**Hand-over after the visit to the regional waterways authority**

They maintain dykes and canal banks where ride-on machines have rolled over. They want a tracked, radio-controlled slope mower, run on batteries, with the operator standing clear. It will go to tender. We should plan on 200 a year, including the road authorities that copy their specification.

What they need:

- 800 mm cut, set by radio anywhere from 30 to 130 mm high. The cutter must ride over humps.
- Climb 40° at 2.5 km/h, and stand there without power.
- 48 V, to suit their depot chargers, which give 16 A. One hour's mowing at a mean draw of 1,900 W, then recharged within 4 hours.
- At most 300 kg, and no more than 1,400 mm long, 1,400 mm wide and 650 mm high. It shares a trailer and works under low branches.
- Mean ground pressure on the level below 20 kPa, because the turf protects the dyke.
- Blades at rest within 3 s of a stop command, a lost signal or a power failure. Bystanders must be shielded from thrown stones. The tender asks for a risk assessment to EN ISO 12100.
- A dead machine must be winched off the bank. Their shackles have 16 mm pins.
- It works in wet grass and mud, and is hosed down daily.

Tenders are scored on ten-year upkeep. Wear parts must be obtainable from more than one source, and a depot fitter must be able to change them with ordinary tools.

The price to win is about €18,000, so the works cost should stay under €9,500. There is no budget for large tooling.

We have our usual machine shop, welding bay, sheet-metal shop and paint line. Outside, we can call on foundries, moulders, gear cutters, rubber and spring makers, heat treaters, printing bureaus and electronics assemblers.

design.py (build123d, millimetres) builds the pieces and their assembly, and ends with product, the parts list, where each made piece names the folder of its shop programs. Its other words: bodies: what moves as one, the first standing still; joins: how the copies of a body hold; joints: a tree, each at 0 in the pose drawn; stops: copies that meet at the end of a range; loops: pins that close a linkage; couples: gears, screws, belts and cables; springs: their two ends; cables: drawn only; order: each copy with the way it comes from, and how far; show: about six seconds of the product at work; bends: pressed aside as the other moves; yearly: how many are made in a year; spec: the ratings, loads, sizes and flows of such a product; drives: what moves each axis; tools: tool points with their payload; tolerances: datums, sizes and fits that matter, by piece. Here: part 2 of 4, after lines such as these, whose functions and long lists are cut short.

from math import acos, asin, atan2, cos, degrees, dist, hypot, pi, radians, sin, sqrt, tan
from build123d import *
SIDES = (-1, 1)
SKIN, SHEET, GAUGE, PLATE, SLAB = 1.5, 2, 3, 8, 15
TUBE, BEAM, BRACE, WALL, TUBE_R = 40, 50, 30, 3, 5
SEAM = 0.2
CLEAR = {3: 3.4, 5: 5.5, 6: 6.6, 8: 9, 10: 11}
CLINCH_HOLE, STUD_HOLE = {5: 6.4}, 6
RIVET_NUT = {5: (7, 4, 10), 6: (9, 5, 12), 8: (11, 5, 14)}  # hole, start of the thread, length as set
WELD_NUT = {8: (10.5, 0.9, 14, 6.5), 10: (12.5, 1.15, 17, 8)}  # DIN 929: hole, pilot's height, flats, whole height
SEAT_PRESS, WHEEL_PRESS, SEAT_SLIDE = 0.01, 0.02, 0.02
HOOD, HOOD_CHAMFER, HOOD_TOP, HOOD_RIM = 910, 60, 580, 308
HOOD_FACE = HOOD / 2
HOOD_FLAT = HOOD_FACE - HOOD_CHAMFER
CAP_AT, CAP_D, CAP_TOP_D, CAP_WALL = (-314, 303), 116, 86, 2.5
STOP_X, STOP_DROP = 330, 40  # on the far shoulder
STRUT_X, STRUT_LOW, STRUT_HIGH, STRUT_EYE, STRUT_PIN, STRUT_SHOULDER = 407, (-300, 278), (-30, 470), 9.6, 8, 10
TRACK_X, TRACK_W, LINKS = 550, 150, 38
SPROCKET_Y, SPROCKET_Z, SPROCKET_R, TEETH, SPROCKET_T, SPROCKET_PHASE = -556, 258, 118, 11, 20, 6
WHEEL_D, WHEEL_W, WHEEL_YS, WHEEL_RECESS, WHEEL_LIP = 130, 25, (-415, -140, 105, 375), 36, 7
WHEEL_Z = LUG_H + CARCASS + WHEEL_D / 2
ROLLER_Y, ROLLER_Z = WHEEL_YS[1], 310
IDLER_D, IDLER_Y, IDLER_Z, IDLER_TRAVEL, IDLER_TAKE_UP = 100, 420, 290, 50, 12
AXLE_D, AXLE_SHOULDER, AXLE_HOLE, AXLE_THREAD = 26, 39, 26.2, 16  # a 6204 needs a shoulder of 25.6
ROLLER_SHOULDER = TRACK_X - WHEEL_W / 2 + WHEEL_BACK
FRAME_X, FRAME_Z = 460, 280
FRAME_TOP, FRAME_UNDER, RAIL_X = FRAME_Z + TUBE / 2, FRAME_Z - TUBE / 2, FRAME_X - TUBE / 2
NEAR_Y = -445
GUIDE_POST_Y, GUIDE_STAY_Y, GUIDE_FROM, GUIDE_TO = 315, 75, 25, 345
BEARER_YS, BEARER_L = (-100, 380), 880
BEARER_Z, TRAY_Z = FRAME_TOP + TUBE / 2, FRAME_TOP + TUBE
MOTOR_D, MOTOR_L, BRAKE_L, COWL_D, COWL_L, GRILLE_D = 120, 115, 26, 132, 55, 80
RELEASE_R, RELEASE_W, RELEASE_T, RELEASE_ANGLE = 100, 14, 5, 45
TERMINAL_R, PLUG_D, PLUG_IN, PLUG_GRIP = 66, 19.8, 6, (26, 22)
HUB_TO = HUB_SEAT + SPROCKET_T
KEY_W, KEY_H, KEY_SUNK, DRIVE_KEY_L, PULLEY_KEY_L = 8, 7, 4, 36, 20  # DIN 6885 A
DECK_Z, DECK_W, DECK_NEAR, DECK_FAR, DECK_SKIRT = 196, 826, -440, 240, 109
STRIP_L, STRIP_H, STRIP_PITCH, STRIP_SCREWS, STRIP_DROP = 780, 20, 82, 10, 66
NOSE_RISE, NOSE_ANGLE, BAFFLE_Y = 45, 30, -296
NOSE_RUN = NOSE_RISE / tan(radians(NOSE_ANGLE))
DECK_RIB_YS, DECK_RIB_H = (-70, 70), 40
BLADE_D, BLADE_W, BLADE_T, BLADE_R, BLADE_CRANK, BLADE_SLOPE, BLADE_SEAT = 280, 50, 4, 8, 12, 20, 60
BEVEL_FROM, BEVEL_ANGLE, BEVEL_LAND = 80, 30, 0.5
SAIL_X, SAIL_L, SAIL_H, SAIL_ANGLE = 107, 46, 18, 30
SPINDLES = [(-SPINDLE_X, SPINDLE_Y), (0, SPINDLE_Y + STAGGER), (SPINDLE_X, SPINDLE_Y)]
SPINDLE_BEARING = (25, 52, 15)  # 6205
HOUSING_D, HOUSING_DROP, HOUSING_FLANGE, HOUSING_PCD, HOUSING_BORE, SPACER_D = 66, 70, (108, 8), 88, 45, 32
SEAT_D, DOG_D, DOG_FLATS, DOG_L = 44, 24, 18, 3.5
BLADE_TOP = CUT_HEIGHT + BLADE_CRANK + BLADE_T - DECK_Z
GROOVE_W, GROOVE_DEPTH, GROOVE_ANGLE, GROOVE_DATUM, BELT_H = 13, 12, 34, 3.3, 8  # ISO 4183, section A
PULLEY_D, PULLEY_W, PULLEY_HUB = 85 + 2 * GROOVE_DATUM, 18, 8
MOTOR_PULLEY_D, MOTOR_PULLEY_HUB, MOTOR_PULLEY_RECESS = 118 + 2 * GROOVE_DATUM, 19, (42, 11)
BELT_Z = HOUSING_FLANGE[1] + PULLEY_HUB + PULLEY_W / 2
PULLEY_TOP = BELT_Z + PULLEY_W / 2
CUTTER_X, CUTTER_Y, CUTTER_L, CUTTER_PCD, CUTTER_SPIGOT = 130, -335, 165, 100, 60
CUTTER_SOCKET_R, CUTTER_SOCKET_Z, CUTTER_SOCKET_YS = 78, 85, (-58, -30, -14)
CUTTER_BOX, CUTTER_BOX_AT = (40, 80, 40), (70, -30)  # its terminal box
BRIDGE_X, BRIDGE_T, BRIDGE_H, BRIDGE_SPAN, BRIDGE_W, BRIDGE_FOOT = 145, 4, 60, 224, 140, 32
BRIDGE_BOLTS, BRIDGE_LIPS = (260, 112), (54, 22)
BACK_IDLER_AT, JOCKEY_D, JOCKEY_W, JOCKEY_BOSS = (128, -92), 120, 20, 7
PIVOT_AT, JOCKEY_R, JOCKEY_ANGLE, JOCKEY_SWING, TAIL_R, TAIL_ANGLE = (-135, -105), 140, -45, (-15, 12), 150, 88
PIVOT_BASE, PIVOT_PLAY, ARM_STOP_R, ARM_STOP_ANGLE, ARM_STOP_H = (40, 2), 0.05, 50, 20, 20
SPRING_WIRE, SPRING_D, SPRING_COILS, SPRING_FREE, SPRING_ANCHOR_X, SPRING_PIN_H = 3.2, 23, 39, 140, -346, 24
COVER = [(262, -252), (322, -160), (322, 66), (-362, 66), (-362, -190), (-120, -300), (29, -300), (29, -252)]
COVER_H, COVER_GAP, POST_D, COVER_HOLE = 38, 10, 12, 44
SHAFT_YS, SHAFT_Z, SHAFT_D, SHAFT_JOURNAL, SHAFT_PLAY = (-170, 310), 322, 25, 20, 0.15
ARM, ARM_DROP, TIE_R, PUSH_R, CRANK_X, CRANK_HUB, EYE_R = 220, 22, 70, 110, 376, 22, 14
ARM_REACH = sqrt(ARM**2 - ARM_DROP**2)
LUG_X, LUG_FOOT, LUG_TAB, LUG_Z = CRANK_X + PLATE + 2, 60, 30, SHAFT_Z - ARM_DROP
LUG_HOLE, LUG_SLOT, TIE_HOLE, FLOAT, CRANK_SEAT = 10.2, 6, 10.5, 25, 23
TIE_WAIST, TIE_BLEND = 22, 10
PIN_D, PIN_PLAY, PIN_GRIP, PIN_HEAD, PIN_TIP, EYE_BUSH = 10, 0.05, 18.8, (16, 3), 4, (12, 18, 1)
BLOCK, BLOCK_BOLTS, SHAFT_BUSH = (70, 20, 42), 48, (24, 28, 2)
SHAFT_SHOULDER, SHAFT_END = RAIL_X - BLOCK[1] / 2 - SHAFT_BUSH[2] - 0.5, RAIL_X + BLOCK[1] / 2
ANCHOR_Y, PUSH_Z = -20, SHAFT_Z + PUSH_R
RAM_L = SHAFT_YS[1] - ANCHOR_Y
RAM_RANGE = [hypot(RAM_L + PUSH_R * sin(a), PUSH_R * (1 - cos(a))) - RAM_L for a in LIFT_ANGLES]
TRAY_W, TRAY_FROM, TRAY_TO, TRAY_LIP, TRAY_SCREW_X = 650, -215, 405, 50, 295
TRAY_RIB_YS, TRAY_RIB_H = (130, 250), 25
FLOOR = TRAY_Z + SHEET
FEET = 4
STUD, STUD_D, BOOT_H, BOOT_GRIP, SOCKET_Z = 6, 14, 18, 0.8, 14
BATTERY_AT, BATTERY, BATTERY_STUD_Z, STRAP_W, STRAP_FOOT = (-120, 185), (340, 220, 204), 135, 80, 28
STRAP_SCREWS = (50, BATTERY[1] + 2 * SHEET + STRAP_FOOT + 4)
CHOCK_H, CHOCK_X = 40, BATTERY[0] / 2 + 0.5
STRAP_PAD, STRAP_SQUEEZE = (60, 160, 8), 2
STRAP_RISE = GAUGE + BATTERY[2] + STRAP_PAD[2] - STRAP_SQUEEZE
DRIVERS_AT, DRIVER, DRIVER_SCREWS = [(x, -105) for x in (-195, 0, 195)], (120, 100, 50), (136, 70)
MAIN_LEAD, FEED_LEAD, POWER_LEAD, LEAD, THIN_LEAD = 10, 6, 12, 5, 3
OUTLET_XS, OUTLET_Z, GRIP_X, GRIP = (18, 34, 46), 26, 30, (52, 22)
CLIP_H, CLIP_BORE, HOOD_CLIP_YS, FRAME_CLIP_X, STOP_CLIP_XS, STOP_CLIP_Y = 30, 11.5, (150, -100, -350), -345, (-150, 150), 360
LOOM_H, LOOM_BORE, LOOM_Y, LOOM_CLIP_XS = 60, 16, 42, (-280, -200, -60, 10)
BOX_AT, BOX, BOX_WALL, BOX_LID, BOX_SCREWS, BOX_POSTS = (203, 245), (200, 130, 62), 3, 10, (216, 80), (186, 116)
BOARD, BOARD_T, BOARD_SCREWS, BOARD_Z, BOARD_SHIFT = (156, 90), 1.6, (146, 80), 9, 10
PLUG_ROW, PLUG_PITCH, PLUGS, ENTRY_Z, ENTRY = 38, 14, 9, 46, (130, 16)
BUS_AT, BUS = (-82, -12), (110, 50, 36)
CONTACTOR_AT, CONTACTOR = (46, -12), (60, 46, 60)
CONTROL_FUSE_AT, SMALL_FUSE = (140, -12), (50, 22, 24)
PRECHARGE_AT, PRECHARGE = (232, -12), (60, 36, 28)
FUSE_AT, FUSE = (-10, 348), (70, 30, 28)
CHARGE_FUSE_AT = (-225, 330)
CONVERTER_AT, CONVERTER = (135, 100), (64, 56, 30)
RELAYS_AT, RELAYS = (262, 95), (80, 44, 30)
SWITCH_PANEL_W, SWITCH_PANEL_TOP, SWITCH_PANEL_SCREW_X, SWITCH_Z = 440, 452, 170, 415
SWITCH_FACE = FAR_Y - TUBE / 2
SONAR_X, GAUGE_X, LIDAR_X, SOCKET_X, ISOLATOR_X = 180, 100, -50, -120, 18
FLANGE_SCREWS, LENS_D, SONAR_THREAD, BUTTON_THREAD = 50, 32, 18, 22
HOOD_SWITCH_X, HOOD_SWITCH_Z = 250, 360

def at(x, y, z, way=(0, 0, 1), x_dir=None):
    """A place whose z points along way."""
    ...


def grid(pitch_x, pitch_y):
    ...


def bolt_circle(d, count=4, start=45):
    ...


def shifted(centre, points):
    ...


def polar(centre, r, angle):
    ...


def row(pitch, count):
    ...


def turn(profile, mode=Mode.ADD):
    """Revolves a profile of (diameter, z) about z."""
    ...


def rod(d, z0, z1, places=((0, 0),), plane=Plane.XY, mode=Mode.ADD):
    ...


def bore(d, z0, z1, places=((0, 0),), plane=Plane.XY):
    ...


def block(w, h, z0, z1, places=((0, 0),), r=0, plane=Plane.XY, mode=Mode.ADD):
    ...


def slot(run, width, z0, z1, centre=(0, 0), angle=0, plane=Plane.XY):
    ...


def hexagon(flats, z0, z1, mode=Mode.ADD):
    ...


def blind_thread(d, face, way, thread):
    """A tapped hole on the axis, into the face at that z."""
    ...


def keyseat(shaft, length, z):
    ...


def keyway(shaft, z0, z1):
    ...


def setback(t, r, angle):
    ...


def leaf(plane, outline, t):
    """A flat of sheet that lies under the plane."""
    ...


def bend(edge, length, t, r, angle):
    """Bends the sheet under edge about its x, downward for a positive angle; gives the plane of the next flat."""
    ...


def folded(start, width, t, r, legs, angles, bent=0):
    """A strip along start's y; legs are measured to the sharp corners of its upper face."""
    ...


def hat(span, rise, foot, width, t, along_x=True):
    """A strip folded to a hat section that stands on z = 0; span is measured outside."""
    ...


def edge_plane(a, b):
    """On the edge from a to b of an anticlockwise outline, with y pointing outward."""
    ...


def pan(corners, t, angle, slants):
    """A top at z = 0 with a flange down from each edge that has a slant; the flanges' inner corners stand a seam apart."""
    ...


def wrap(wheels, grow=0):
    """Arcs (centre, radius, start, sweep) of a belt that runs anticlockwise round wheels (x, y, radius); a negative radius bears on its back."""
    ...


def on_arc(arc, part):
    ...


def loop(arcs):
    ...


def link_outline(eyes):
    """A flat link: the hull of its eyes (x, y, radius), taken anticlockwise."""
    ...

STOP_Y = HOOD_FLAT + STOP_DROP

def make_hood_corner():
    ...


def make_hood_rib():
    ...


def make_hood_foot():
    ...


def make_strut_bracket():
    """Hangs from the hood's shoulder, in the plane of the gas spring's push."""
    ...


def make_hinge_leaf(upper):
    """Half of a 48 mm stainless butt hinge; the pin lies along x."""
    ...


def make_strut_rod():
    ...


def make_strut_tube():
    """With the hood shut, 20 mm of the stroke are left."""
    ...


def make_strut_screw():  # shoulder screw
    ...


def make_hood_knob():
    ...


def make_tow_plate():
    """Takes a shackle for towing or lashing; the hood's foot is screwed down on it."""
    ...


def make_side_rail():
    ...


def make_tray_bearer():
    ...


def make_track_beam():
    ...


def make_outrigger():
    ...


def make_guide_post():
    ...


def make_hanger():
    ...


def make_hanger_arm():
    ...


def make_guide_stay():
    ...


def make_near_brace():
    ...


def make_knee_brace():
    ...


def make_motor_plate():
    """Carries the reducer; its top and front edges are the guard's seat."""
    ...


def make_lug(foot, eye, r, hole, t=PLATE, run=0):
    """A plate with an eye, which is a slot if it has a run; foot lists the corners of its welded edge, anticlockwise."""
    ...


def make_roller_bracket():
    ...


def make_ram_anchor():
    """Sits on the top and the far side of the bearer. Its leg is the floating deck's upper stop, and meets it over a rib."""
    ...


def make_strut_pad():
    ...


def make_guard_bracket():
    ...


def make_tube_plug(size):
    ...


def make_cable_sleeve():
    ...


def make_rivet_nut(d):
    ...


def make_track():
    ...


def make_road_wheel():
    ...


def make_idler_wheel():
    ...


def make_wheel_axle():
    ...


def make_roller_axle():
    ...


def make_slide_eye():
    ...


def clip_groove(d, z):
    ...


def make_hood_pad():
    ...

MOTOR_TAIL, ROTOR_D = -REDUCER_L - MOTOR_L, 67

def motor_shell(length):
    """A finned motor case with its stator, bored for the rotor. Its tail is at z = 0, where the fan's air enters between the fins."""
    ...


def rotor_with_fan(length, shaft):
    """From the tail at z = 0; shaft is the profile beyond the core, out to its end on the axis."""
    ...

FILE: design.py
def make_travel_rotor():
    with BuildPart() as rotor:
        rotor_with_fan(MOTOR_L, [(17, MOTOR_L - 12.2), (17, -84 - MOTOR_TAIL), (20, -84 - MOTOR_TAIL), (20, -40.5 - MOTOR_TAIL), (0, -40.5 - MOTOR_TAIL)])
    return rotor.part


def make_terminal_box():
    """Saddles the motor, which lies along x; its keyed socket looks through the cross member."""
    socket = (0, FRAME_Z - SPROCKET_Z)
    with BuildPart() as box:
        block(32, 44, -TERMINAL_R, -42, [(0, 16)], 4, Plane.XZ)
        bore(MOTOR_D, -16, 16, plane=Plane.YZ)
        bore(PLUG_D, -TERMINAL_R, PLUG_IN - TERMINAL_R, [socket], Plane.XZ)
        block(3, 3, -TERMINAL_R, PLUG_IN - TERMINAL_R, [(0, socket[1] + PLUG_D / 2)], plane=Plane.XZ)
    return box.part


PLUG_TIP = SPROCKET_Y + TERMINAL_R - PLUG_IN
PLUG_BACK = NEAR_Y + TUBE / 2 + 5 + PLUG_GRIP[1]


def make_motor_plug():
    """Goes in from inside the frame, through the cross member's sleeve."""
    (grip, grip_l), length = PLUG_GRIP, PLUG_BACK - PLUG_TIP
    with BuildPart() as plug:
        turn([(0, 0), (PLUG_D - 1, 0), (PLUG_D, 0.5), (PLUG_D, length - grip_l), (grip, length - grip_l), (grip, length), (0, length)])
        block(3.2, 3.2, 0, PLUG_IN + 2, [(0, -PLUG_D / 2)], mode=Mode.SUBTRACT)
    return plug.part


def make_brake(release):
    """Springs close it. The lever of a travel brake latches it open, so that the dead machine can be towed."""
    with BuildPart() as brake:
        rod(92, -BRAKE_L, 0)
        if release:
            block(RELEASE_R, RELEASE_W, -BRAKE_L + 4, -BRAKE_L + 4 + RELEASE_T, [(RELEASE_R / 2, 0)], 4)
        bore(17.4, -BRAKE_L, 0)
    return brake.part


def make_fan_cowl(release):
    holes = [(x, y) for x in row(8, 10) for y in row(8, 10) if hypot(x, y) < GRILLE_D / 2 - 2]
    with BuildPart() as cowl:
        turn([(0, -COWL_L), (COWL_D, -COWL_L), (COWL_D, 10), (0, 10)])
        fillet(cowl.edges().sort_by(Axis.Z)[0], 14)
        turn([(0, SKIN - COWL_L), (COWL_D - 22, SKIN - COWL_L), (COWL_D - 3, 11 - COWL_L), (COWL_D - 3, 0), (MOTOR_D, 0), (MOTOR_D, 10), (0, 10)], Mode.SUBTRACT)
        block(5.5, 5.5, -COWL_L, SKIN - COWL_L, holes, mode=Mode.SUBTRACT)
        if release:
            block(20, RELEASE_W + 2, -BRAKE_L - 4, -BRAKE_L + 5 + RELEASE_T, [(COWL_D / 2, 0)], mode=Mode.SUBTRACT)
    return cowl.part


# Deck; its origin is on the top face, under the middle of the hood

STRIP_XS = row(STRIP_PITCH, STRIP_SCREWS)
HOUSING_BOLTS = [(x + dx, y + dy) for x, y in SPINDLES for dx, dy in bolt_circle(HOUSING_PCD)]
BRIDGE_HOLES = [(BRIDGE_X + x, CUTTER_Y + y) for x, y in grid(*BRIDGE_BOLTS)]
JOCKEY_AT, TAIL_AT, ARM_STOP_AT = [polar(PIVOT_AT, r, a) for r, a in ((JOCKEY_R, JOCKEY_ANGLE), (TAIL_R, TAIL_ANGLE), (ARM_STOP_R, ARM_STOP_ANGLE))]
COVER_POSTS = [(SPRING_ANCHOR_X, TAIL_AT[1]), (290, TAIL_AT[1]), (-170, -238), (150, -238)]  # the first anchors the spring
LUG_PIVOTS = [(y - ARM_REACH, LUG_Z) for y in SHAFT_YS]
INNER_W = DECK_W - 2 * GAUGE - 2 * SEAM


def make_deck_shell():
    """Skirts, nose and baffle ring the blades in steel, down to 5 mm under the cut."""
    half, hem, brow = DECK_W / 2, STRIP_H / 2 + 1, DECK_SKIRT - NOSE_RISE - GAUGE * cos(radians(NOSE_ANGLE))
    with BuildPart() as deck:
        pan([(-half, DECK_NEAR), (half, DECK_NEAR), (half, DECK_FAR), (-half, DECK_FAR)], GAUGE, 90, [STRIP_DROP + hem, DECK_SKIRT, brow, DECK_SKIRT])
        bore(CLINCH_HOLE[5], -DECK_NEAR - GAUGE, -DECK_NEAR, [(x, -STRIP_DROP) for x in STRIP_XS], Plane.XZ)
        with BuildSketch(Plane.YZ):
            Polygon((DECK_FAR - NOSE_RUN, -DECK_SKIRT), (DECK_FAR, -DECK_SKIRT), (DECK_FAR, NOSE_RISE - DECK_SKIRT), align=None)
        extrude(amount=half, both=True, mode=Mode.SUBTRACT)
        with BuildSketch():
            with Locations(*SPINDLES):
                Circle(HOUSING_D / 2 + 0.3)
            with Locations(*HOUSING_BOLTS, BACK_IDLER_AT):
                Circle(CLEAR[8] / 2)
            with Locations(*BRIDGE_HOLES):
                Circle(WELD_NUT[8][0] / 2)
            with Locations(*COVER_POSTS, ARM_STOP_AT):
                Circle(CLEAR[6] / 2)
            with Locations(PIVOT_AT):
                Circle(CLEAR[10] / 2)
            with Locations(*[(s * LUG_X, y) for y, _ in LUG_PIVOTS for s in SIDES]):
                Rectangle(PLATE + 2 * SEAM, LUG_TAB + 2 * SEAM)
        extrude(amount=-GAUGE, mode=Mode.SUBTRACT)
    return deck.part


def make_deck_web(height):
    with BuildPart() as web:
        with BuildSketch() as blank:
            Rectangle(INNER_W, height, align=(Align.CENTER, Align.MAX))
            chamfer(blank.vertices().group_by(Axis.Y)[-1], 2 * GAUGE)
        extrude(amount=GAUGE / 2, both=True)
    return web.part


def make_deck_rib():
    return make_deck_web(DECK_RIB_H)


def make_deck_baffle():
    return make_deck_web(DECK_SKIRT - GAUGE)


def make_deck_nose():
    """The toe guard at the leading end, and the ramp on which the floating deck rides over a hump."""
    length = hypot(NOSE_RUN, NOSE_RISE)
    with BuildPart() as nose:
        block(INNER_W, length, 0, GAUGE, [(0, length / 2)])
    return nose.part


def make_belt_cover():
    """Its last two edges lie against the motor's bridge. The spindles' end washers stand in it."""
    depth = COVER_H + SKIN - COVER_GAP - setback(SKIN, SKIN, 90)
    with BuildPart() as cover:
        leaf(Plane.XY, COVER, SKIN)
        for a, b in zip(COVER, COVER[1:-1]):
            half = dist(a, b) / 2 - SKIN
            flange = bend(edge_plane(a, b), 2 * half, SKIN, SKIN, 90)
            leaf(flange, [(-half, 0), (half, 0), (half, depth), (-half, depth)], SKIN)
        bore(COVER_HOLE, -SKIN, 0, SPINDLES)
        bore(CLEAR[6] + 0.4, -SKIN, 0, COVER_POSTS)
    return cover.part


def make_deck_strip():
    with BuildPart() as strip:
        block(STRIP_L, STRIP_H, 0, GAUGE, r=2)
        bore(CLEAR[5] + 0.5, 0, GAUGE, [(x, 0) for x in STRIP_XS])
    return strip.part


LUG_OUTLINE = [(-LUG_FOOT / 2, 0), (-LUG_TAB / 2, 0), (-LUG_TAB / 2, -GAUGE), (LUG_TAB / 2, -GAUGE), (LUG_TAB / 2, 0), (LUG_FOOT / 2, 0)]


def make_deck_lug():
    return make_lug(LUG_OUTLINE, (0, LUG_Z - DECK_Z), EYE_R, LUG_HOLE)


def make_slotted_lug():
    """The slot takes up what the spacing of the lugs and that of the lift shafts differ."""
    return make_lug(LUG_OUTLINE, (0, LUG_Z - DECK_Z), EYE_R + LUG_SLOT / 2, LUG_HOLE + 0.1, run=LUG_SLOT)


def make_motor_bridge():
    """Both legs stand outside the belt's loop, so the belt drops off the pulley and comes out under the short lip."""
    t, motor = BRIDGE_T, (CUTTER_X - BRIDGE_X, 0)
    half = BRIDGE_SPAN / 2 - setback(t, t, 90) - 1
    with BuildPart() as bridge:
        hat(BRIDGE_SPAN, BRIDGE_H - t, BRIDGE_FOOT, BRIDGE_W, t)
        for s, lip in zip(SIDES, BRIDGE_LIPS):
            flange, depth = bend(Plane((0, s * BRIDGE_W / 2, BRIDGE_H), (s, 0, 0), (0, 0, 1)), 2 * half, t, t, 90), lip - setback(t, t, 90)
            leaf(flange, [(-half, 0), (half, 0), (half, depth), (-half, depth)], t)
        bore(CUTTER_SPIGOT + 0.4, BRIDGE_H - t, BRIDGE_H, [motor])
        bore(CLEAR[8], 0, BRIDGE_H, shifted(motor, bolt_circle(CUTTER_PCD)) + grid(*BRIDGE_BOLTS))
    return bridge.part


HOUSING_TOP = HOUSING_FLANGE[1]
UPPER_SEAT = HOUSING_TOP - SPINDLE_BEARING[2]
LOWER_SEAT = SPINDLE_BEARING[2] - HOUSING_DROP
SEAT_FLOAT = 1


def housing_profile():
    """The upper bearing is pressed in and locates the spindle; the lower one slides in its seat."""
    flange, top, low = HOUSING_FLANGE[0], HOUSING_TOP, -HOUSING_DROP
    seat, free = SPINDLE_BEARING[1] - SEAT_PRESS, SPINDLE_BEARING[1] + SEAT_SLIDE
    return ([(flange - 1, top), (flange, top - 0.5), (flange, 0.5), (flange - 1, 0), (HOUSING_D, 0), (HOUSING_D, low + 1), (HOUSING_D - 2, low)],
            [(free + 1, low), (free, low + 0.5), (free, LOWER_SEAT + SEAT_FLOAT), (HOUSING_BORE, LOWER_SEAT + SEAT_FLOAT),
             (HOUSING_BORE, UPPER_SEAT), (seat, UPPER_SEAT), (seat, top - 0.5), (seat + 1, top)])


def make_spindle_housing():
    outside, inside = housing_profile()
    with BuildPart() as housing:
        turn(outside + inside)
        bore(CLEAR[8], 0, HOUSING_TOP, bolt_circle(HOUSING_PCD))
    return housing.part


SPINDLE_TOP, SPINDLE_END, TOP_THREAD, BLADE_THREAD = PULLEY_TOP - 1, BLADE_TOP - DOG_L, 18, 25
PULLEY_KEY_Z = (HOUSING_TOP + SPINDLE_TOP) / 2


def spindle_profile():
    d, low = SPINDLE_BEARING[0], -HOUSING_DROP
    return [(d - 2, SPINDLE_TOP), (d, SPINDLE_TOP - 1), (d, low), (SPACER_D, low), (SPACER_D, low - 4), (SEAT_D - 2, low - 4), (SEAT_D, low - 5),
            (SEAT_D, BLADE_TOP + 0.5), (SEAT_D - 1, BLADE_TOP), (DOG_D, BLADE_TOP), (DOG_D, SPINDLE_END + 0.5), (DOG_D - 1, SPINDLE_END)]


def make_spindle():
    with BuildPart() as spindle:
        turn([(0, SPINDLE_TOP), *spindle_profile(), (0, SPINDLE_END)])
        block(DOG_D, DOG_D, SPINDLE_END, BLADE_TOP, [(0, s * (DOG_FLATS + DOG_D) / 2) for s in SIDES], mode=Mode.SUBTRACT)
        keyseat(SPINDLE_BEARING[0], PULLEY_KEY_L, PULLEY_KEY_Z)
        blind_thread(10, SPINDLE_TOP, -1, TOP_THREAD)
        blind_thread(12, SPINDLE_END, 1, BLADE_THREAD)
    return spindle.part


SPACER_BORE, SPACER_L = SPINDLE_BEARING[0] + 0.4, UPPER_SEAT - LOWER_SEAT


def make_bearing_spacer():
    with BuildPart() as spacer:
        rod(SPACER_D, 0, SPACER_L)
        bore(SPACER_BORE, 0, SPACER_L)
    return spacer.part


def groove_width(depth):
    return GROOVE_W - 2 * depth * tan(radians(GROOVE_ANGLE / 2))


def pulley_profile(rim, hub_l, recess):
    """The outside from the rim's face to the hub's end, and the bore likewise."""
    d, half, hub, (mouth, deep) = SPINDLE_BEARING[0], PULLEY_W / 2, -PULLEY_W / 2 - hub_l, recess
    outside = [(rim - 1, half), (rim, half - 0.5), (rim, 0.5 - half), (rim - 1, -half), (SEAT_D, -half), (SEAT_D, hub + 1), (SPACER_D + 1, hub + 1), (SPACER_D + 1, hub)]
    counterbore = [(mouth + 1, half), (mouth, half - 0.5), (mouth, half - deep)] if deep else []
    return outside, [*counterbore, (d + 1, half - deep), (d, half - deep - 0.5), (d, hub + 0.5), (d + 1, hub)]


def make_vee_pulley(rim, hub_l, recess):
    (outside, inside), root = pulley_profile(rim, hub_l, recess), rim - 2 * GROOVE_DEPTH
    with BuildPart() as pulley:
        turn(outside + inside[::-1])
        turn([(rim, GROOVE_W / 2), (root, groove_width(GROOVE_DEPTH) / 2), (root, -groove_width(GROOVE_DEPTH) / 2), (rim, -GROOVE_W / 2)], Mode.SUBTRACT)
        keyway(SPINDLE_BEARING[0], outside[-1][1], PULLEY_W / 2)
    return pulley.part


PULLEY, MOTOR_PULLEY = (PULLEY_D, PULLEY_HUB, (0, 0)), (MOTOR_PULLEY_D, MOTOR_PULLEY_HUB, MOTOR_PULLEY_RECESS)


def make_pulley():
    return make_vee_pulley(*PULLEY)


def make_motor_pulley():
    """Steps the blades up to 4160 rpm, 61 m/s at the tips. Its end bolt is sunk, so that the belt passes beneath it."""
    return make_vee_pulley(*MOTOR_PULLEY)


def make_blade(sharp=True):
    """Cranked, so that the bolt's head lies above the cut; it turns clockwise, seen from above, which tightens that bolt. A sail behind each edge lifts the grass."""
    ramp, under = BLADE_CRANK / sin(radians(BLADE_SLOPE)), -BLADE_CRANK - BLADE_T
    wing = BLADE_D / 2 + 1 - BLADE_SEAT / 2 - BLADE_CRANK / tan(radians(BLADE_SLOPE))
    with BuildPart() as blade:
        start = Plane((-BLADE_D / 2 - 1, 0, -BLADE_CRANK), (0, -1, 0), (0, 0, 1))
        folded(start, BLADE_W, BLADE_T, BLADE_R, [wing, ramp, BLADE_SEAT, ramp, wing], [-BLADE_SLOPE, BLADE_SLOPE, BLADE_SLOPE, -BLADE_SLOPE])
        rod(BLADE_D, under, 0, mode=Mode.INTERSECT)
        for s in SIDES:
            sail = bend(Plane((s * SAIL_X, s * BLADE_W / 2, -BLADE_CRANK), (s, 0, 0), (0, 0, 1)), SAIL_L, BLADE_T, BLADE_R, -SAIL_ANGLE)
            leaf(sail, [(-SAIL_L / 2, 0), (SAIL_L / 2, 0), (SAIL_L / 2, SAIL_H), (-SAIL_L / 2, SAIL_H)], BLADE_T)
        with BuildSketch():
            Circle(DOG_D / 2 + 0.2)
            Rectangle(BLADE_D, DOG_FLATS + 0.3, mode=Mode.INTERSECT)
        extrude(amount=-BLADE_T, mode=Mode.SUBTRACT)
        for s in SIDES if sharp else ():
            with BuildSketch(Plane.YZ.offset(s * BEVEL_FROM)):
                run = (BLADE_T - BEVEL_LAND) / tan(radians(BEVEL_ANGLE))
                Polygon((-s * BLADE_W / 2, under + BEVEL_LAND), (-s * BLADE_W / 2, -BLADE_CRANK), (s * (run - BLADE_W / 2), -BLADE_CRANK), align=None)
            extrude(amount=BLADE_D / 2, dir=(s, 0, 0), mode=Mode.SUBTRACT)
    return blade.part


# Wraps: motor 134 degrees, blades 149, 106 and 163. The jockey keeps 185 N in the slack side of a new belt; the motor's peak torque on the middle blade alone needs 130.
BELT_WHEELS = [(CUTTER_X, CUTTER_Y, MOTOR_PULLEY_D / 2), (*SPINDLES[2], PULLEY_D / 2), (*BACK_IDLER_AT, -JOCKEY_D / 2),
               (*SPINDLES[1], PULLEY_D / 2), (*SPINDLES[0], PULLEY_D / 2), (*JOCKEY_AT, -JOCKEY_D / 2)]


def make_cutter_belt():
    arcs = wrap(BELT_WHEELS)
    outward = (cos(arcs[0][2]), sin(arcs[0][2]), 0)
    with BuildPart() as belt:
        with BuildSketch(Plane((*on_arc(arcs[0], 0), 0), outward, (outward[1], -outward[0], 0))):
            Polygon((0, GROOVE_W / 2), (-BELT_H, groove_width(BELT_H) / 2), (-BELT_H, -groove_width(BELT_H) / 2), (0, -GROOVE_W / 2), align=None)
        sweep(path=loop(arcs))
    return belt.part


JOCKEY_ARM_Z = PIVOT_BASE[1] + SHAFT_BUSH[2]
JOCKEY_ARM_TOP = JOCKEY_ARM_Z + PLATE
PIVOT_TOP, JOCKEY_TOP = JOCKEY_ARM_TOP + 0.2, BELT_Z + JOCKEY_BOSS / 2 + 1.2
SPRING_L = TAIL_AT[0] - SPRING_ANCHOR_X - POST_D
ARM_THREADS = [polar((0, 0), JOCKEY_R, JOCKEY_ANGLE), polar((0, 0), TAIL_R, TAIL_ANGLE)]


def make_jockey_wheel():
    half = [(24.1, JOCKEY_BOSS / 2), (JOCKEY_D - 5, JOCKEY_BOSS / 2), (JOCKEY_D - 5, JOCKEY_W / 2), (JOCKEY_D, JOCKEY_W / 2)]
    with BuildPart() as wheel:
        turn(half + [(d, -z) for d, z in half[::-1]])
    return wheel.part


def make_jockey_hub(seat):
    """Stands on a seat that high over the deck."""
    edge, foot, top = JOCKEY_BOSS / 2 + 0.2, seat - BELT_Z, JOCKEY_TOP - BELT_Z
    with BuildPart() as hub:
        turn([(8.4, foot), (32, foot), (32, -edge), (24, -edge), (24, edge), (30, edge), (30, top), (8.4, top)])
    return hub.part


def make_jockey_arm():
    """Its swing, between the ends of the slot, gives 40 mm of slack for fitting a belt, and takes up as much."""
    with BuildPart() as arm:
        with BuildSketch():
            add(link_outline([(0, 0, CRANK_HUB), (*ARM_THREADS[0], 18), (*ARM_THREADS[1], 12)]))
            Circle(SHAFT_BUSH[0] / 2, mode=Mode.SUBTRACT)
            with Locations(*ARM_THREADS):
                Circle(4, mode=Mode.SUBTRACT)
            with BuildLine(mode=Mode.PRIVATE) as swing:
                CenterArc((0, 0), ARM_STOP_R, ARM_STOP_ANGLE - JOCKEY_SWING[1] + 0.5, JOCKEY_SWING[1] - JOCKEY_SWING[0] - 1)
            SlotArc(swing.wire(), POST_D + 1, mode=Mode.SUBTRACT)
        extrude(amount=PLATE)
    return arm.part


def pivot_profile():
    d, (base, thick) = SHAFT_JOURNAL - PIVOT_PLAY, PIVOT_BASE
    return [(d - 1, PIVOT_TOP), (d, PIVOT_TOP - 0.5), (d, thick), (base, thick), (base, 0)]


def make_jockey_pivot():
    with BuildPart() as pivot:
        turn([(CLEAR[10], PIVOT_TOP), *pivot_profile(), (CLEAR[10], 0)])
    return pivot.part


def hook_groove(z):
    turn([(d, z + dz) for d, dz in ((POST_D, -4), (POST_D, 4), (8.5, 1.5), (8.5, -1.5))], Mode.SUBTRACT)


def make_spring_pin():
    with BuildPart() as pin:
        turn([(0, 0.5 - PLATE), (8, 0.5 - PLATE), (8, 0), (POST_D, 0), (POST_D, SPRING_PIN_H), (0, SPRING_PIN_H)])
        hook_groove(BELT_Z - JOCKEY_ARM_TOP)
        hexagon(5, SPRING_PIN_H - 4, SPRING_PIN_H, Mode.SUBTRACT)
    return pin.part


def make_spring_post():
    with BuildPart() as post:
        rod(POST_D, 0, COVER_H)
        hook_groove(BELT_Z)
        bore(6, 0, COVER_H)
    return post.part


def make_jockey_spring():
    """Its free and fitted lengths are taken between the faces of pin and post; the hooks reach on, into the grooves behind them."""
    with BuildPart() as spring:
        rod(SPRING_D, 0, SPRING_L)
        bore(SPRING_D - 2 * SPRING_WIRE, 0, SPRING_L)
    return spring.part


# The cutter motor stands nose down on its bridge; its tail is on top, where z = 0
CUTTER_TAIL = BRIDGE_H + CUTTER_L
PULLEY_SEAT = PULLEY_W / 2 - MOTOR_PULLEY_RECESS[1]
CUTTER_SHOULDER, CUTTER_END = CUTTER_TAIL - PULLEY_TOP - MOTOR_PULLEY_HUB, CUTTER_TAIL - BELT_Z + PULLEY_SEAT - 1


def make_cutter_motor():
    top = CUTTER_L - CUTTER_SOCKET_Z
    with BuildPart() as motor:
        motor_shell(CUTTER_L)
        rod(CUTTER_SPIGOT, CUTTER_L, CUTTER_L + BRIDGE_T)
        block(*CUTTER_BOX[:2], top, top + CUTTER_BOX[2], [CUTTER_BOX_AT], 4)
        for y, d in zip(CUTTER_SOCKET_YS, (POWER_LEAD, LEAD, LEAD)):
            rod(d + 6, top - STUD, top, [(CUTTER_SOCKET_R, y)])
        bore(30.1, CUTTER_L - 12, CUTTER_L + BRIDGE_T)
        bore(8, CUTTER_L - 14, CUTTER_L, bolt_circle(CUTTER_PCD))
    return motor.part


def make_cutter_rotor():
    d = SPINDLE_BEARING[0]
    with BuildPart() as rotor:
        rotor_with_fan(CUTTER_L, [(30, CUTTER_L - 12.2), (30, CUTTER_SHOULDER), (d, CUTTER_SHOULDER), (d, CUTTER_END - 1), (d - 2, CUTTER_END), (0, CUTTER_END)])
        keyseat(d, PULLEY_KEY_L, (CUTTER_END + CUTTER_SHOULDER) / 2)
        bore(10, CUTTER_END - 20, CUTTER_END)
    return rotor.part


# Deck lift


def shaft_end():
    """The journal, and the crank's seat up to the step that sets it."""
    d, step = SHAFT_JOURNAL - SHAFT_PLAY, CRANK_X - PLATE / 2
    return [(SHAFT_JOURNAL - 2, SHAFT_END), (d, SHAFT_END - 1), (d, SHAFT_SHOULDER), (CRANK_SEAT, SHAFT_SHOULDER), (CRANK_SEAT, step), (SHAFT_D, step)]


def make_lift_shaft():
    with BuildPart() as shaft:
        turn([(0, SHAFT_END), *shaft_end(), *[(d, -z) for d, z in shaft_end()[::-1]], (0, -SHAFT_END)])
    return shaft.part


CRANK_EYES = [(-ARM_REACH, -ARM_DROP), (0, TIE_R), (0, PUSH_R)]


def make_bell_crank():
    """The eyes of a shaft's two cranks are drilled and reamed in line after welding, which clocks them."""
    with BuildPart() as crank:
        with BuildSketch() as blank:
            for eye in (CRANK_EYES[0], CRANK_EYES[2]):
                add(link_outline([(0, 0, CRANK_HUB), (*eye, EYE_R)]))
            fillet(blank.vertices().sort_by_distance((-CRANK_HUB, CRANK_HUB, 0))[0], 20)
            Circle(CRANK_SEAT / 2 + 0.1, mode=Mode.SUBTRACT)
            with Locations(*CRANK_EYES):
                Circle(EYE_BUSH[0] / 2, mode=Mode.SUBTRACT)
        extrude(amount=PLATE / 2, both=True)
    return crank.part


def make_tie_rod():
    """Waisted between its eyes: the deck's far lug rises under it, up to the float's stop."""
    span = SHAFT_YS[1] - SHAFT_YS[0]
    with BuildPart() as tie:
        with BuildSketch() as blank:
            Rectangle(span, TIE_WAIST)
            with GridLocations(span, 0, 2, 1):
                Circle(EYE_R)
            fillet(blank.vertices().filter_by_position(Axis.X, -span / 2, span / 2), TIE_BLEND)
            with GridLocations(span, 0, 2, 1):
                Circle(TIE_HOLE / 2, mode=Mode.SUBTRACT)
        extrude(amount=PLATE / 2, both=True)
    return tie.part


def make_bearing_block():
    """The bore lies along z; the sole is at -y."""
    length, thick, height = BLOCK
    sole = FRAME_TOP - SHAFT_Z
    with BuildPart() as pedestal:
        with BuildSketch():
            with Locations((0, sole + height / 2)):
                Rectangle(length, height)
            Circle(SHAFT_BUSH[0] / 2, mode=Mode.SUBTRACT)
        extrude(amount=thick / 2, both=True)
        chamfer(pedestal.edges().filter_by(GeomType.CIRCLE).sort_by(Axis.Z)[-1], 0.5)
        bore(CLEAR[8], -sole - height, -sole, [(x, 0) for x in row(BLOCK_BOLTS, 2)], Plane.XZ)
    return pedestal.part

def pin_profile():
    d, (head, thick), tip = PIN_D - PIN_PLAY, PIN_HEAD, PIN_GRIP + PIN_TIP
    return [(d - 2, tip), (d, tip - 1), (d, 0), (head, 0), (head, -thick)]


def make_link_pin():
    with BuildPart() as pin:
        turn([(0, PIN_GRIP + PIN_TIP), *pin_profile(), (0, -PIN_HEAD[1])])
        clip_groove(PIN_D, PIN_GRIP)
    return pin.part


FORK_X, FORK_SLOT, FORK_W = CRANK_X + 0.5, 10, 18
RAM_PISTON, RAM_MOUTH, PUMP_UP, PUMP_END, PUMP_SOCKETS = 170, 250, 46, 190, (12, -12)


def ram_fork(eye, way, run=0):
    """The fork's root lies toward way; with a run, its eye is a slot that goes on the other way."""
    nose = eye - way * run
    block(FORK_W, 24, nose, eye + way * 34)
    rod(24, -FORK_W / 2, FORK_W / 2, [(0, nose)], Plane.YZ)
    block(FORK_SLOT, 30, nose - way * 13, eye + way * 24, mode=Mode.SUBTRACT)
    if run:
        slot(run, PIN_D, -FORK_W, FORK_W, (0, (eye + nose) / 2), 90, Plane.YZ)
    else:
        bore(PIN_D, -FORK_W, FORK_W, [(0, eye)], Plane.YZ)


def make_lift_actuator():
    """Cylinder along z, with the pump, tank and motor beside it."""
    low, high = RAM_PISTON + RAM_RANGE[0], RAM_PISTON + 20 + RAM_RANGE[1]
    with BuildPart() as cylinder:
        ram_fork(0, 1)
        rod(40, 34, RAM_MOUTH)
        block(40, PUMP_UP, 34, 70, [(0, PUMP_UP / 2)])
        rod(50, 34, PUMP_END, [(0, PUMP_UP)])
        rod(LEAD + 6, PUMP_END, PUMP_END + STUD, [(0, PUMP_UP + y) for y in PUMP_SOCKETS])
        bore(28, low, high)
        bore(14.1, high, RAM_MOUTH)
    return cylinder.part


def make_lift_ram():
    """It only pushes: the slot lets the ground lift the deck by 50 mm, or up to the anchors' legs, and keeps the two rams from fighting."""
    with BuildPart() as ram:
        ram_fork(RAM_L, -1, FLOAT)
        rod(14, RAM_PISTON, RAM_L - 34)
        rod(27.9, RAM_PISTON, RAM_PISTON + 20)
    return ram.part


# Electrics


def ears(size):
    return [(s * (size[0] / 2 + 8), 0) for s in SIDES]


DRIVER_HOLES = [p for centre in DRIVERS_AT for p in shifted(centre, grid(*DRIVER_SCREWS))]
SMALL_UNITS = [(BUS_AT, BUS), (CONTACTOR_AT, CONTACTOR), (FUSE_AT, FUSE), (CHARGE_FUSE_AT, SMALL_FUSE), (CONTROL_FUSE_AT, SMALL_FUSE), (PRECHARGE_AT, PRECHARGE),
               (CONVERTER_AT, CONVERTER), (RELAYS_AT, RELAYS)]
UNIT_HOLES = DRIVER_HOLES + shifted(BOX_AT, grid(*BOX_SCREWS)) + [p for centre, size in SMALL_UNITS for p in shifted(centre, ears(size))]
STRAP_HOLES = shifted(BATTERY_AT, grid(*STRAP_SCREWS) + grid(2 * CHOCK_X + STRAP_FOOT + 2 * SHEET, STRAP_SCREWS[0]))
TRAY_HOLES = [(s * TRAY_SCREW_X, y) for y in BEARER_YS for s in SIDES]


def make_electrics_tray():
    """Drawn bottom up: it is turned over about y when fitted."""
    half = TRAY_W / 2
    with BuildPart() as tray:
        pan([(-half, TRAY_FROM), (half, TRAY_FROM), (half, TRAY_TO), (-half, TRAY_TO)], SHEET, 90, [TRAY_LIP] * 4)
        bore(CLINCH_HOLE[5], -SHEET, 0, [(-x, y) for x, y in UNIT_HOLES + STRAP_HOLES])
        bore(CLEAR[6] + 1, -SHEET, 0, TRAY_HOLES)
        bore(12.5, -TRAY_TO, SHEET - TRAY_TO, [(-HOOD_SWITCH_X, TRAY_Z - HOOD_SWITCH_Z)], Plane.XZ)
        block(*GRIP, -TRAY_FROM - SHEET, -TRAY_FROM, [(-x - GRIP_X, -SHEET - OUTLET_Z) for x, _ in DRIVERS_AT], 3, Plane.XZ, Mode.SUBTRACT)
    return tray.part


def make_tray_rib():
    with BuildPart() as rib:
        block(TRAY_W - 10, TRAY_RIB_H, -GAUGE / 2, GAUGE / 2, [(0, -TRAY_RIB_H / 2)])
    return rib.part


def make_cable_grip():
    with BuildPart() as grip:
        block(GRIP[0] + 6, GRIP[1] + 6, 0, 2, r=5)
        block(*GRIP, -SHEET - 6, 0, r=3)
        for x, d in zip(OUTLET_XS, (POWER_LEAD, LEAD, LEAD)):
            bore(d, -SHEET - 6, 2, [(x - GRIP_X, 0)])
    return grip.part


def make_cable_clip(high, ring):
    with BuildPart() as clip:
        block(20, 20, 0, 2)
        block(4, 8, 2, high)
        rod(ring + 4, -4, 4, [(0, high)], Plane.XZ)
        bore(ring, -4, 4, [(0, high)], Plane.XZ)
    return clip.part


def make_terminal_boot(lead):
    """Stretched over the terminal's collar."""
    mouth = STUD_D - BOOT_GRIP
    with BuildPart() as boot:
        turn([(mouth, 0), (STUD_D + 5, 0), (STUD_D + 5, STUD + 4), (lead + 3, BOOT_H), (lead, BOOT_H), (lead, STUD + 2), (mouth, STUD + 2)])
    return boot.part


BATTERY_STUDS = [(80, -1), (92, 1), (-95, 1)]  # minus, plus and charge: x, and the near or far face


def make_battery():
    w, l, h = BATTERY
    with BuildPart() as battery:
        block(w, l, 0, h, r=8)
        for x, face in BATTERY_STUDS:
            rod(STUD_D, -face * l / 2, -face * (l / 2 + STUD), [(x, BATTERY_STUD_Z)], Plane.XZ)
    return battery.part


def make_battery_mat():
    with BuildPart() as mat:
        block(BATTERY[0], BATTERY[1] - 4, 0, GAUGE, r=8)
    return mat.part


def make_battery_strap():
    with BuildPart() as strap:
        hat(BATTERY[1] + 2 * SHEET + 1, STRAP_RISE, STRAP_FOOT, STRAP_W, SHEET, along_x=False)
        bore(CLEAR[5] + 1, 0, SHEET, grid(*STRAP_SCREWS))
    return strap.part


def make_strap_pad():
    with BuildPart() as pad:
        block(*STRAP_PAD[:2], 0, STRAP_PAD[2], r=4)
    return pad.part


def make_battery_chock():
    with BuildPart() as chock:
        folded(Plane((0, STRAP_FOOT, 0), (1, 0, 0), (0, 0, -1)), STRAP_W, SHEET, SHEET, [STRAP_FOOT, CHOCK_H], [90])
        bore(CLEAR[5] + 1, 0, SHEET, [(x, STRAP_FOOT / 2 + SHEET) for x in row(STRAP_SCREWS[0], 2)])
    return chock.part


def footed(size, holes):
    """A potted unit on a base plate."""
    w, l, h = size
    block(w + 30, l, 0, FEET, r=4)
    block(w, l, FEET, h, r=4)
    bore(CLEAR[5], 0, FEET, holes)


DRIVER_STUDS = [(-44, 40), (-22, 40), (33, 40)]


def make_motor_driver():
    with BuildPart() as driver:
        footed(DRIVER, grid(*DRIVER_SCREWS))
        block(6, DRIVER[1], DRIVER[2] - 10, DRIVER[2], [(x, 0) for x in row(11, 10)], mode=Mode.SUBTRACT)
        rod(STUD_D, DRIVER[2] - 10, DRIVER[2] + STUD, DRIVER_STUDS)
        for x, d in zip(OUTLET_XS, (POWER_LEAD, LEAD)):
            rod(d + 4, DRIVER[1] / 2, DRIVER[1] / 2 + STUD, [(x, OUTLET_Z)], Plane.XZ)
    return driver.part


def make_unit(size, studs=(), far=(), near=()):
    """Studs or glands on top; sockets at those x in the far and the near face."""
    with BuildPart() as unit:
        footed(size, ears(size))
        if studs:
            rod(STUD_D, size[2], size[2] + STUD, studs)
        for face, xs in ((1, far), (-1, near)):
            if xs:
                rod(LEAD + 4, -face * size[1] / 2, -face * (size[1] / 2 + STUD), [(x, SOCKET_Z) for x in xs], Plane.XZ)
    return unit.part


def studs(centre, size, points):
    return [(x, y, FLOOR + size[2] + STUD) for x, y in shifted(centre, points)]


BUS_STUDS, TWO_STUDS = [(x, y) for x in row(24, 4) for y in row(20, 2)], [(-18, 0), (18, 0)]
BUS_SOCKETS, TWO_SOCKETS, THREE_SOCKETS, FOUR_SOCKETS = [28, 42], row(22, 2), row(14, 3), row(11, 4)
PACK_MINUS, PACK_PLUS, PACK_CHARGE = [(BATTERY_AT[0] + x, BATTERY_AT[1] + face * (BATTERY[1] / 2 + STUD), FLOOR + GAUGE + BATTERY_STUD_Z) for x, face in BATTERY_STUDS]
FUSE_IN, FUSE_OUT = studs(FUSE_AT, FUSE, TWO_STUDS)
SWITCHED, LIVE = studs(CONTACTOR_AT, CONTACTOR, TWO_STUDS)
DRIVER_PINS = [studs(centre, DRIVER, DRIVER_STUDS) for centre in DRIVERS_AT]


def make_control_box():
    w, l, h = BOX
    with BuildPart() as box:
        footed(BOX, grid(*BOX_SCREWS))
        block(w - 2 * BOX_WALL, l - 2 * BOX_WALL, BOX_WALL, h, mode=Mode.SUBTRACT)
        rod(10, BOX_WALL, h, grid(*BOX_POSTS))
        bore(4, h - 12, h, grid(*BOX_POSTS))
        rod(7, BOX_WALL, BOARD_Z, BOARD_HOLES)
        bore(3, BOARD_Z - 7.5, BOARD_Z, BOARD_HOLES)
        block(*ENTRY, -l, l, [(BOARD_SHIFT, ENTRY_Z)], 3, Plane.XZ, Mode.SUBTRACT)
    return box.part


BOARD_HOLES = shifted((BOARD_SHIFT, 0), grid(*BOARD_SCREWS))
PLUG_XS = row(PLUG_PITCH, PLUGS)
RECEIVER_AT, RECEIVER = (-84, 0), (24, 96, 22)


def make_control_lid():
    w, l, _ = BOX
    with BuildPart() as lid:
        block(w, l, 0, BOX_LID, r=4)
        block(w - 2 * BOX_WALL, l - 2 * BOX_WALL, 0, BOX_LID - BOX_WALL, mode=Mode.SUBTRACT)
        rod(10, 0, BOX_LID, grid(*BOX_POSTS))
        bore(4.5, 0, BOX_LID, grid(*BOX_POSTS))
    return lid.part


def make_cable_entry():
    with BuildPart() as entry:
        block(ENTRY[0] + 6, ENTRY[1] + 6, 0, 2, r=5)
        block(*ENTRY, -BOX_WALL - 1, 0, r=3)
        bore(LEAD, -BOX_WALL - 1, 2, [(x, 0) for x in PLUG_XS])
    return entry.part


def make_control_board():
    with BuildPart() as board:
        block(*BOARD, 0, BOARD_T, r=2)
        bore(3.2, 0, BOARD_T, grid(*BOARD_SCREWS))
    return board.part


def make_receiver():
    with BuildPart() as receiver:
        block(RECEIVER[0], RECEIVER[1], 0, RECEIVER[2], r=2)
    return receiver.part


FLANGE_HOLES = [(0, y) for y in row(FLANGE_SCREWS, 2)]


def make_switch_panel():
    """Seen from the far end, with the switches' row at y = 0 and the face at z = 0."""
    top, under = SWITCH_PANEL_TOP - SWITCH_Z, FRAME_UNDER + 6 - SWITCH_Z
    with BuildPart() as panel:
        folded(Plane((-SWITCH_PANEL_W / 2, (top + under) / 2, -26), (0, -1, 0), (-1, 0, 0)), top - under, GAUGE, GAUGE, [26, SWITCH_PANEL_W, 26], [90, 90])
        for d, xs in ((SONAR_THREAD + 0.5, (-SONAR_X, SONAR_X)), (BUTTON_THREAD + 0.5, (GAUGE_X, SOCKET_X)), (LENS_D + 1, (LIDAR_X, ISOLATOR_X))):
            bore(d, -GAUGE, 0, [(-x, 0) for x in xs])
        bore(CLEAR[5], -GAUGE, 0, [(-x, y) for x in (LIDAR_X, ISOLATOR_X) for _, y in FLANGE_HOLES])
        bore(CLEAR[6] + 0.4, -GAUGE, 0, [(x, FRAME_Z - SWITCH_Z) for x in row(SWITCH_PANEL_SCREW_X, 3)])
    return panel.part


BARREL_L, ISOLATOR_GLANDS = 36, [(10, 17), (-10, 17)]


def make_barrel(thread, head):
    """A threaded panel device: its barrel points to -z, and head is what stands before the panel."""
    with BuildPart() as device:
        turn([(0, -BARREL_L), (thread, -BARREL_L), (thread, 0), *head])
    return device.part


def make_flanged_device(nose):
    """A device behind the panel on two screws, with a round nose through it."""
    with BuildPart() as device:
        block(40, FLANGE_SCREWS + 12, -BARREL_L, 0, r=6)
        bore(5, -12, 0, FLANGE_HOLES)
        rod(LENS_D, 0, 8)
        if nose == "knob":
            block(8, LENS_D - 4, 8, 24, r=2)
            rod(MAIN_LEAD + 6, -BARREL_L - STUD, -BARREL_L, ISOLATOR_GLANDS)
        else:
            bore(11, 5, 8, [(-7, 0), (7, 0)])
    return device.part


def make_hood_switch():
    with BuildPart() as sensor:
        rod(12, -16, HOOD_FACE - SKIN - 4 - TRAY_TO)
    return sensor.part


# Standard parts

HEX = {3: (5.5, 2), 5: (8, 3.5), 6: (10, 4), 8: (13, 5.3), 10: (16, 6.4), 12: (18, 7.5)}
BUTTON = {5: (9.5, 2.75, 3), 6: (10.5, 3.3, 4), 8: (14, 4.4, 5)}
CAP_HEAD = {3: (5.5, 3, 2.5), 4: (7, 4, 3)}


def make_hex_bolt(d, length):
    with BuildPart() as bolt:
        turn([(0, -length), (d - 1.2, -length), (d, 0.6 - length), (d, 0), (0, 0)])
        hexagon(HEX[d][0], 0, HEX[d][1])
    return bolt.part


def make_button_screw(d, length):
    head, high, key = BUTTON[d]
    with BuildPart() as screw:
        turn([(0, -length), (d - 1.2, -length), (d, 0.6 - length), (d, 0), (head, 0), (head, 0.15 * high), (0.85 * head, 0.55 * high), (0.5 * head, high), (0, high)])
        hexagon(key, 0.4 * high, high, Mode.SUBTRACT)
    return screw.part


def make_cap_screw(d, length):
    head, high, key = CAP_HEAD[d]
    with BuildPart() as screw:
        turn([(0, -length), (d, -length), (d, 0), (head, 0), (head, high), (0, high)])
        hexagon(key, high / 2, high, Mode.SUBTRACT)
    return screw.part


def make_tapping_screw():
    with BuildPart() as screw:
        turn([(0, -9.5), (0.6, -9.5), (2.9, -7.2), (2.9, 0), (5.5, 0), (5.5, 1.4), (3.6, 2.4), (0, 2.4)])
    return screw.part


def make_nut(d, flats, high, collar=0):
    with BuildPart() as nut:
        hexagon(flats, 0, high)
        if collar:
            rod(0.9 * flats, high, high + collar)
        bore(d, 0, high + collar)
    return nut.part


def make_weld_nut(d):
    hole, pilot, flats, high = WELD_NUT[d]
    with BuildPart() as nut:
        hexagon(flats, 0, high - pilot)
        rod(hole - 0.1, -pilot, 0)
        bore(d, -pilot, high)
    return nut.part


def make_clinch_nut(d, body, high):
    with BuildPart() as nut:
        turn([(d, -0.9), (CLINCH_HOLE[d], -0.9), (CLINCH_HOLE[d], 0), (body, 0), (body, high), (d, high)])
    return nut.part


def make_clinch_stud(d, length):
    with BuildPart() as stud:
        turn([(0, 0), (d, 0), (d, length), (0, length)])
    return stud.part


def make_ring(inner, outer, high):
    with BuildPart() as ring:
        turn([(inner, 0), (outer, 0), (outer, high), (inner, high)])
    return ring.part


def make_bearing_rings(inner, outer, width):
    race, edge = inner + 8.6, 0.7
    balls = [(race, 0), (race, width / 2 - 2), (race + 4, width / 2 - 2), (race + 4, width / 2 + 2), (race, width / 2 + 2), (race, width)]
    groove = [(d + 0.1, z + 0.05 * way) for (d, z), way in zip(balls, (0, -1, -1, 1, 1, 0))]
    with BuildPart() as inner_ring:
        turn([(inner + 2 * edge, 0), *balls, (inner + 2 * edge, width), (inner, width - edge), (inner, edge)])
    with BuildPart() as outer_ring:
        turn([(outer - 2 * edge, 0), (outer, edge), (outer, width - edge), (outer - 2 * edge, width), *groove[::-1]])
    return inner_ring.part, outer_ring.part


def make_flanged_bush(inner, size, length):
    outer, flange, thick = size
    with BuildPart() as bush:
        turn([(inner, -length), (outer, -length), (outer, 0), (flange, 0), (flange, thick), (inner, thick)])
    return bush.part


def make_open_ring(inner, outer, thick, gap):
    with BuildPart() as clip:
        turn([(inner, 0), (outer, 0), (outer, thick), (inner, thick)])
        block(outer, gap, 0, thick, [(outer / 2, 0)], mode=Mode.SUBTRACT)
    return clip.part


def make_key(length):
    with BuildPart() as key:
        with BuildSketch(Plane.YZ):
            SlotOverall(length, KEY_W, rotation=90)
        extrude(amount=KEY_H)
    return key.part


# Places; of a pair, the first is on the left

UP, DOWN, NEAR, FAR = (0, 0, 1), (0, 0, -1), (0, -1, 0), (0, 1, 0)


def both(x, y, z):
    return [Pos(s * x, y, z) for s in SIDES]


def outward(x, y, z, way=1):
    return [at(s * x, y, z, (s * way, 0, 0)) for s in SIDES]


def upright(x, y, z):
    """For plates that stand along the machine, drawn with x toward the far end and y up."""
    return [at(s * x, y, z, (1, 0, 0)) for s in SIDES]


def flip(z):
    return at(0, 0, z, DOWN)


def brace_place(start, way, length):
    """A brace that falls from start along way."""
    way = Vector(way).normalized()
    return Plane(Vector(start) + way * length / 2, (Vector(UP) - way * way.Z).normalized(), way).location


CORNER_R = (HOOD_FACE + HOOD_FLAT) / sqrt(2)
HUBS = ([at(s * TRACK_X + f * AXLE_SHOULDER, y, WHEEL_Z, (f, 0, 0)) for s in SIDES for y in WHEEL_YS for f in (s, -s)] + outward(ROLLER_SHOULDER, ROLLER_Y, ROLLER_Z)
        + [at(s * TRACK_X + f * AXLE_SHOULDER, IDLER_Y, IDLER_Z, (f, 0, 0)) for s in SIDES for f in (s, -s)])
ROAD_DISCS = 4 * len(WHEEL_YS) + 2
DRIVES = outward(FRAME_X, SPROCKET_Y, SPROCKET_Z)
OUTPUTS = [place * Rot(0, 0, 180 + s * SPROCKET_PHASE) for s, place in zip(SIDES, DRIVES)]
MOTORS = [place * Pos(0, 0, MOTOR_TAIL) for place in DRIVES]
BRAKES = [place * Rot(0, 0, -s * RELEASE_ANGLE) for s, place in zip(SIDES, MOTORS)]
TENSIONERS = [at(s * TRACK_X, GUIDE_FROM, IDLER_Z, NEAR) for s in SIDES]
STRUTS = [at(s * STRUT_X, *STRUT_LOW, (0, STRUT_HIGH[0] - STRUT_LOW[0], STRUT_HIGH[1] - STRUT_LOW[1])) for s in SIDES]
ON_DECK = [Pos(x, y, DECK_Z) for x, y in SPINDLES]
BLADES = [place * Rot(0, 0, a) for place, a in zip(ON_DECK, (90, 0, 90))]
CUTTER = at(CUTTER_X, CUTTER_Y, DECK_Z + CUTTER_TAIL, DOWN, (-1, 0, 0))
PULLEYS = [place * Pos(0, 0, BELT_Z) for place in BLADES]
DRIVE_PULLEY = CUTTER * Pos(0, 0, CUTTER_TAIL - BELT_Z)
SHAFT_ENDS = ([p * Pos(0, 0, HUB_TO) for p in OUTPUTS] + [p * Pos(0, 0, PULLEY_W / 2) for p in PULLEYS] + [DRIVE_PULLEY * Pos(0, 0, PULLEY_SEAT)])
KEY_SEAT = SPINDLE_BEARING[0] / 2 - KEY_SUNK
PULLEY_KEYS = [p * Pos(KEY_SEAT, 0, PULLEY_KEY_Z - BELT_Z) for p in PULLEYS] + [CUTTER * Pos(KEY_SEAT, 0, (CUTTER_END + CUTTER_SHOULDER) / 2)]
SPRING_FROM, SPRING_TO = [(x, TAIL_AT[1], DECK_Z + BELT_Z) for x in (TAIL_AT[0] - POST_D / 2, SPRING_ANCHOR_X + POST_D / 2)]
TIE_PIVOTS = [(y, SHAFT_Z + TIE_R) for y in SHAFT_YS]
RAM_PIVOTS = [(ANCHOR_Y, PUSH_Z), (SHAFT_YS[1], PUSH_Z)]
PINS = ([p for y, z in LUG_PIVOTS + TIE_PIVOTS for p in outward(LUG_X + PLATE / 2, y, z, -1)]
        + [p for y, z in RAM_PIVOTS for p in outward(FORK_X + FORK_W / 2, y, z, -1)])
EYE_BUSHES = [p for y, z in LUG_PIVOTS + TIE_PIVOTS + RAM_PIVOTS for p in outward(CRANK_X + PLATE / 2, y, z)]
BLOCKS = [at(s * RAIL_X, y, SHAFT_Z, (-s, 0, 0), (0, -s, 0)) for y in SHAFT_YS for s in SIDES]
RAMS = [at(s * FORK_X, ANCHOR_Y, PUSH_Z, FAR, (-1, 0, 0)) for s in SIDES]
BOX_PLACE = Pos(*BOX_AT, FLOOR)
STOPS = [at(s * STOP_X, STOP_Y, HOOD_TOP - STOP_DROP, (0, 1, 1)) for s in SIDES]
MAIN_BOOTS = [at(*p) for p in (FUSE_IN, FUSE_OUT, SWITCHED, LIVE)] + [at(*PACK_MINUS, NEAR), at(*PACK_PLUS, FAR)]
FEED_BOOTS = [at(*p) for three in DRIVER_PINS for p in three[:2]] + [at(*PACK_CHARGE, FAR)]
CLIPS = ([at(CAP_AT[0], y, HOOD_TOP - SKIN, DOWN) for y in HOOD_CLIP_YS] + [at(x, STOP_CLIP_Y, HOOD_TOP - SKIN, DOWN, FAR) for x in STOP_CLIP_XS]
         + [Pos(FRAME_CLIP_X, BEARER_YS[0], TRAY_Z)])


def on_panel(x, depth=0):
    return at(x, SWITCH_FACE - depth, SWITCH_Z, FAR, (-1, 0, 0))


if __name__ == "__main__":
    hood_corner, hood_rib, hood_foot, strut_bracket = make_hood_corner(), make_hood_rib(), make_hood_foot(), make_strut_bracket()
    upper_leaf, lower_leaf, strut_rod, strut_tube = make_hinge_leaf(True), make_hinge_leaf(False), make_strut_rod(), make_strut_tube()
    strut_screw, hood_knob, strut_pad, hood_pad = make_strut_screw(), make_hood_knob(), make_strut_pad(), make_hood_pad()
    side_rail, tray_bearer, track_beam, outrigger = make_side_rail(), make_tray_bearer(), make_track_beam(), make_outrigger()
    guide_post, hanger, hanger_arm, guide_stay = make_guide_post(), make_hanger(), make_hanger_arm(), make_guide_stay()
    near_brace, knee_brace, motor_plate, roller_bracket = make_near_brace(), make_knee_brace(), make_motor_plate(), make_roller_bracket()
    ram_anchor, guard_bracket, cable_sleeve, guard_stud = make_ram_anchor(), make_guard_bracket(), make_cable_sleeve(), make_clinch_stud(6, 18)
    rivet_m5, rivet_m6, rivet_m8 = [make_rivet_nut(d) for d in RIVET_NUT]
    deck_rib, cover_post, cable_grip, cable_clip = make_deck_rib(), make_ring(6, POST_D, COVER_H), make_cable_grip(), make_cable_clip(CLIP_H, CLIP_BORE)
    loom_clip, main_boot, feed_boot, tray_rib = make_cable_clip(LOOM_H, LOOM_BORE), make_terminal_boot(MAIN_LEAD), make_terminal_boot(FEED_LEAD), make_tray_rib()
    tow_plate, slide_eye, slotted_lug, jockey_wheel = make_tow_plate(), make_slide_eye(), make_slotted_lug(), make_jockey_wheel()
    terminal_box, motor_plug = make_terminal_box(), make_motor_plug()
    stop_button = make_barrel(BUTTON_THREAD, [(30, 0), (30, 8), (20, 8), (20, 16), (40, 16), (40, 24), (30, 29), (0, 31)])
    beam_plug, tube_plug = make_tube_plug(BEAM), make_tube_plug(TUBE)
    track, road_wheel, idler_wheel, wheel_axle, roller_axle = make_track(), make_road_wheel(), make_idler_wheel(), make_wheel_axle(), make_roller_axle()
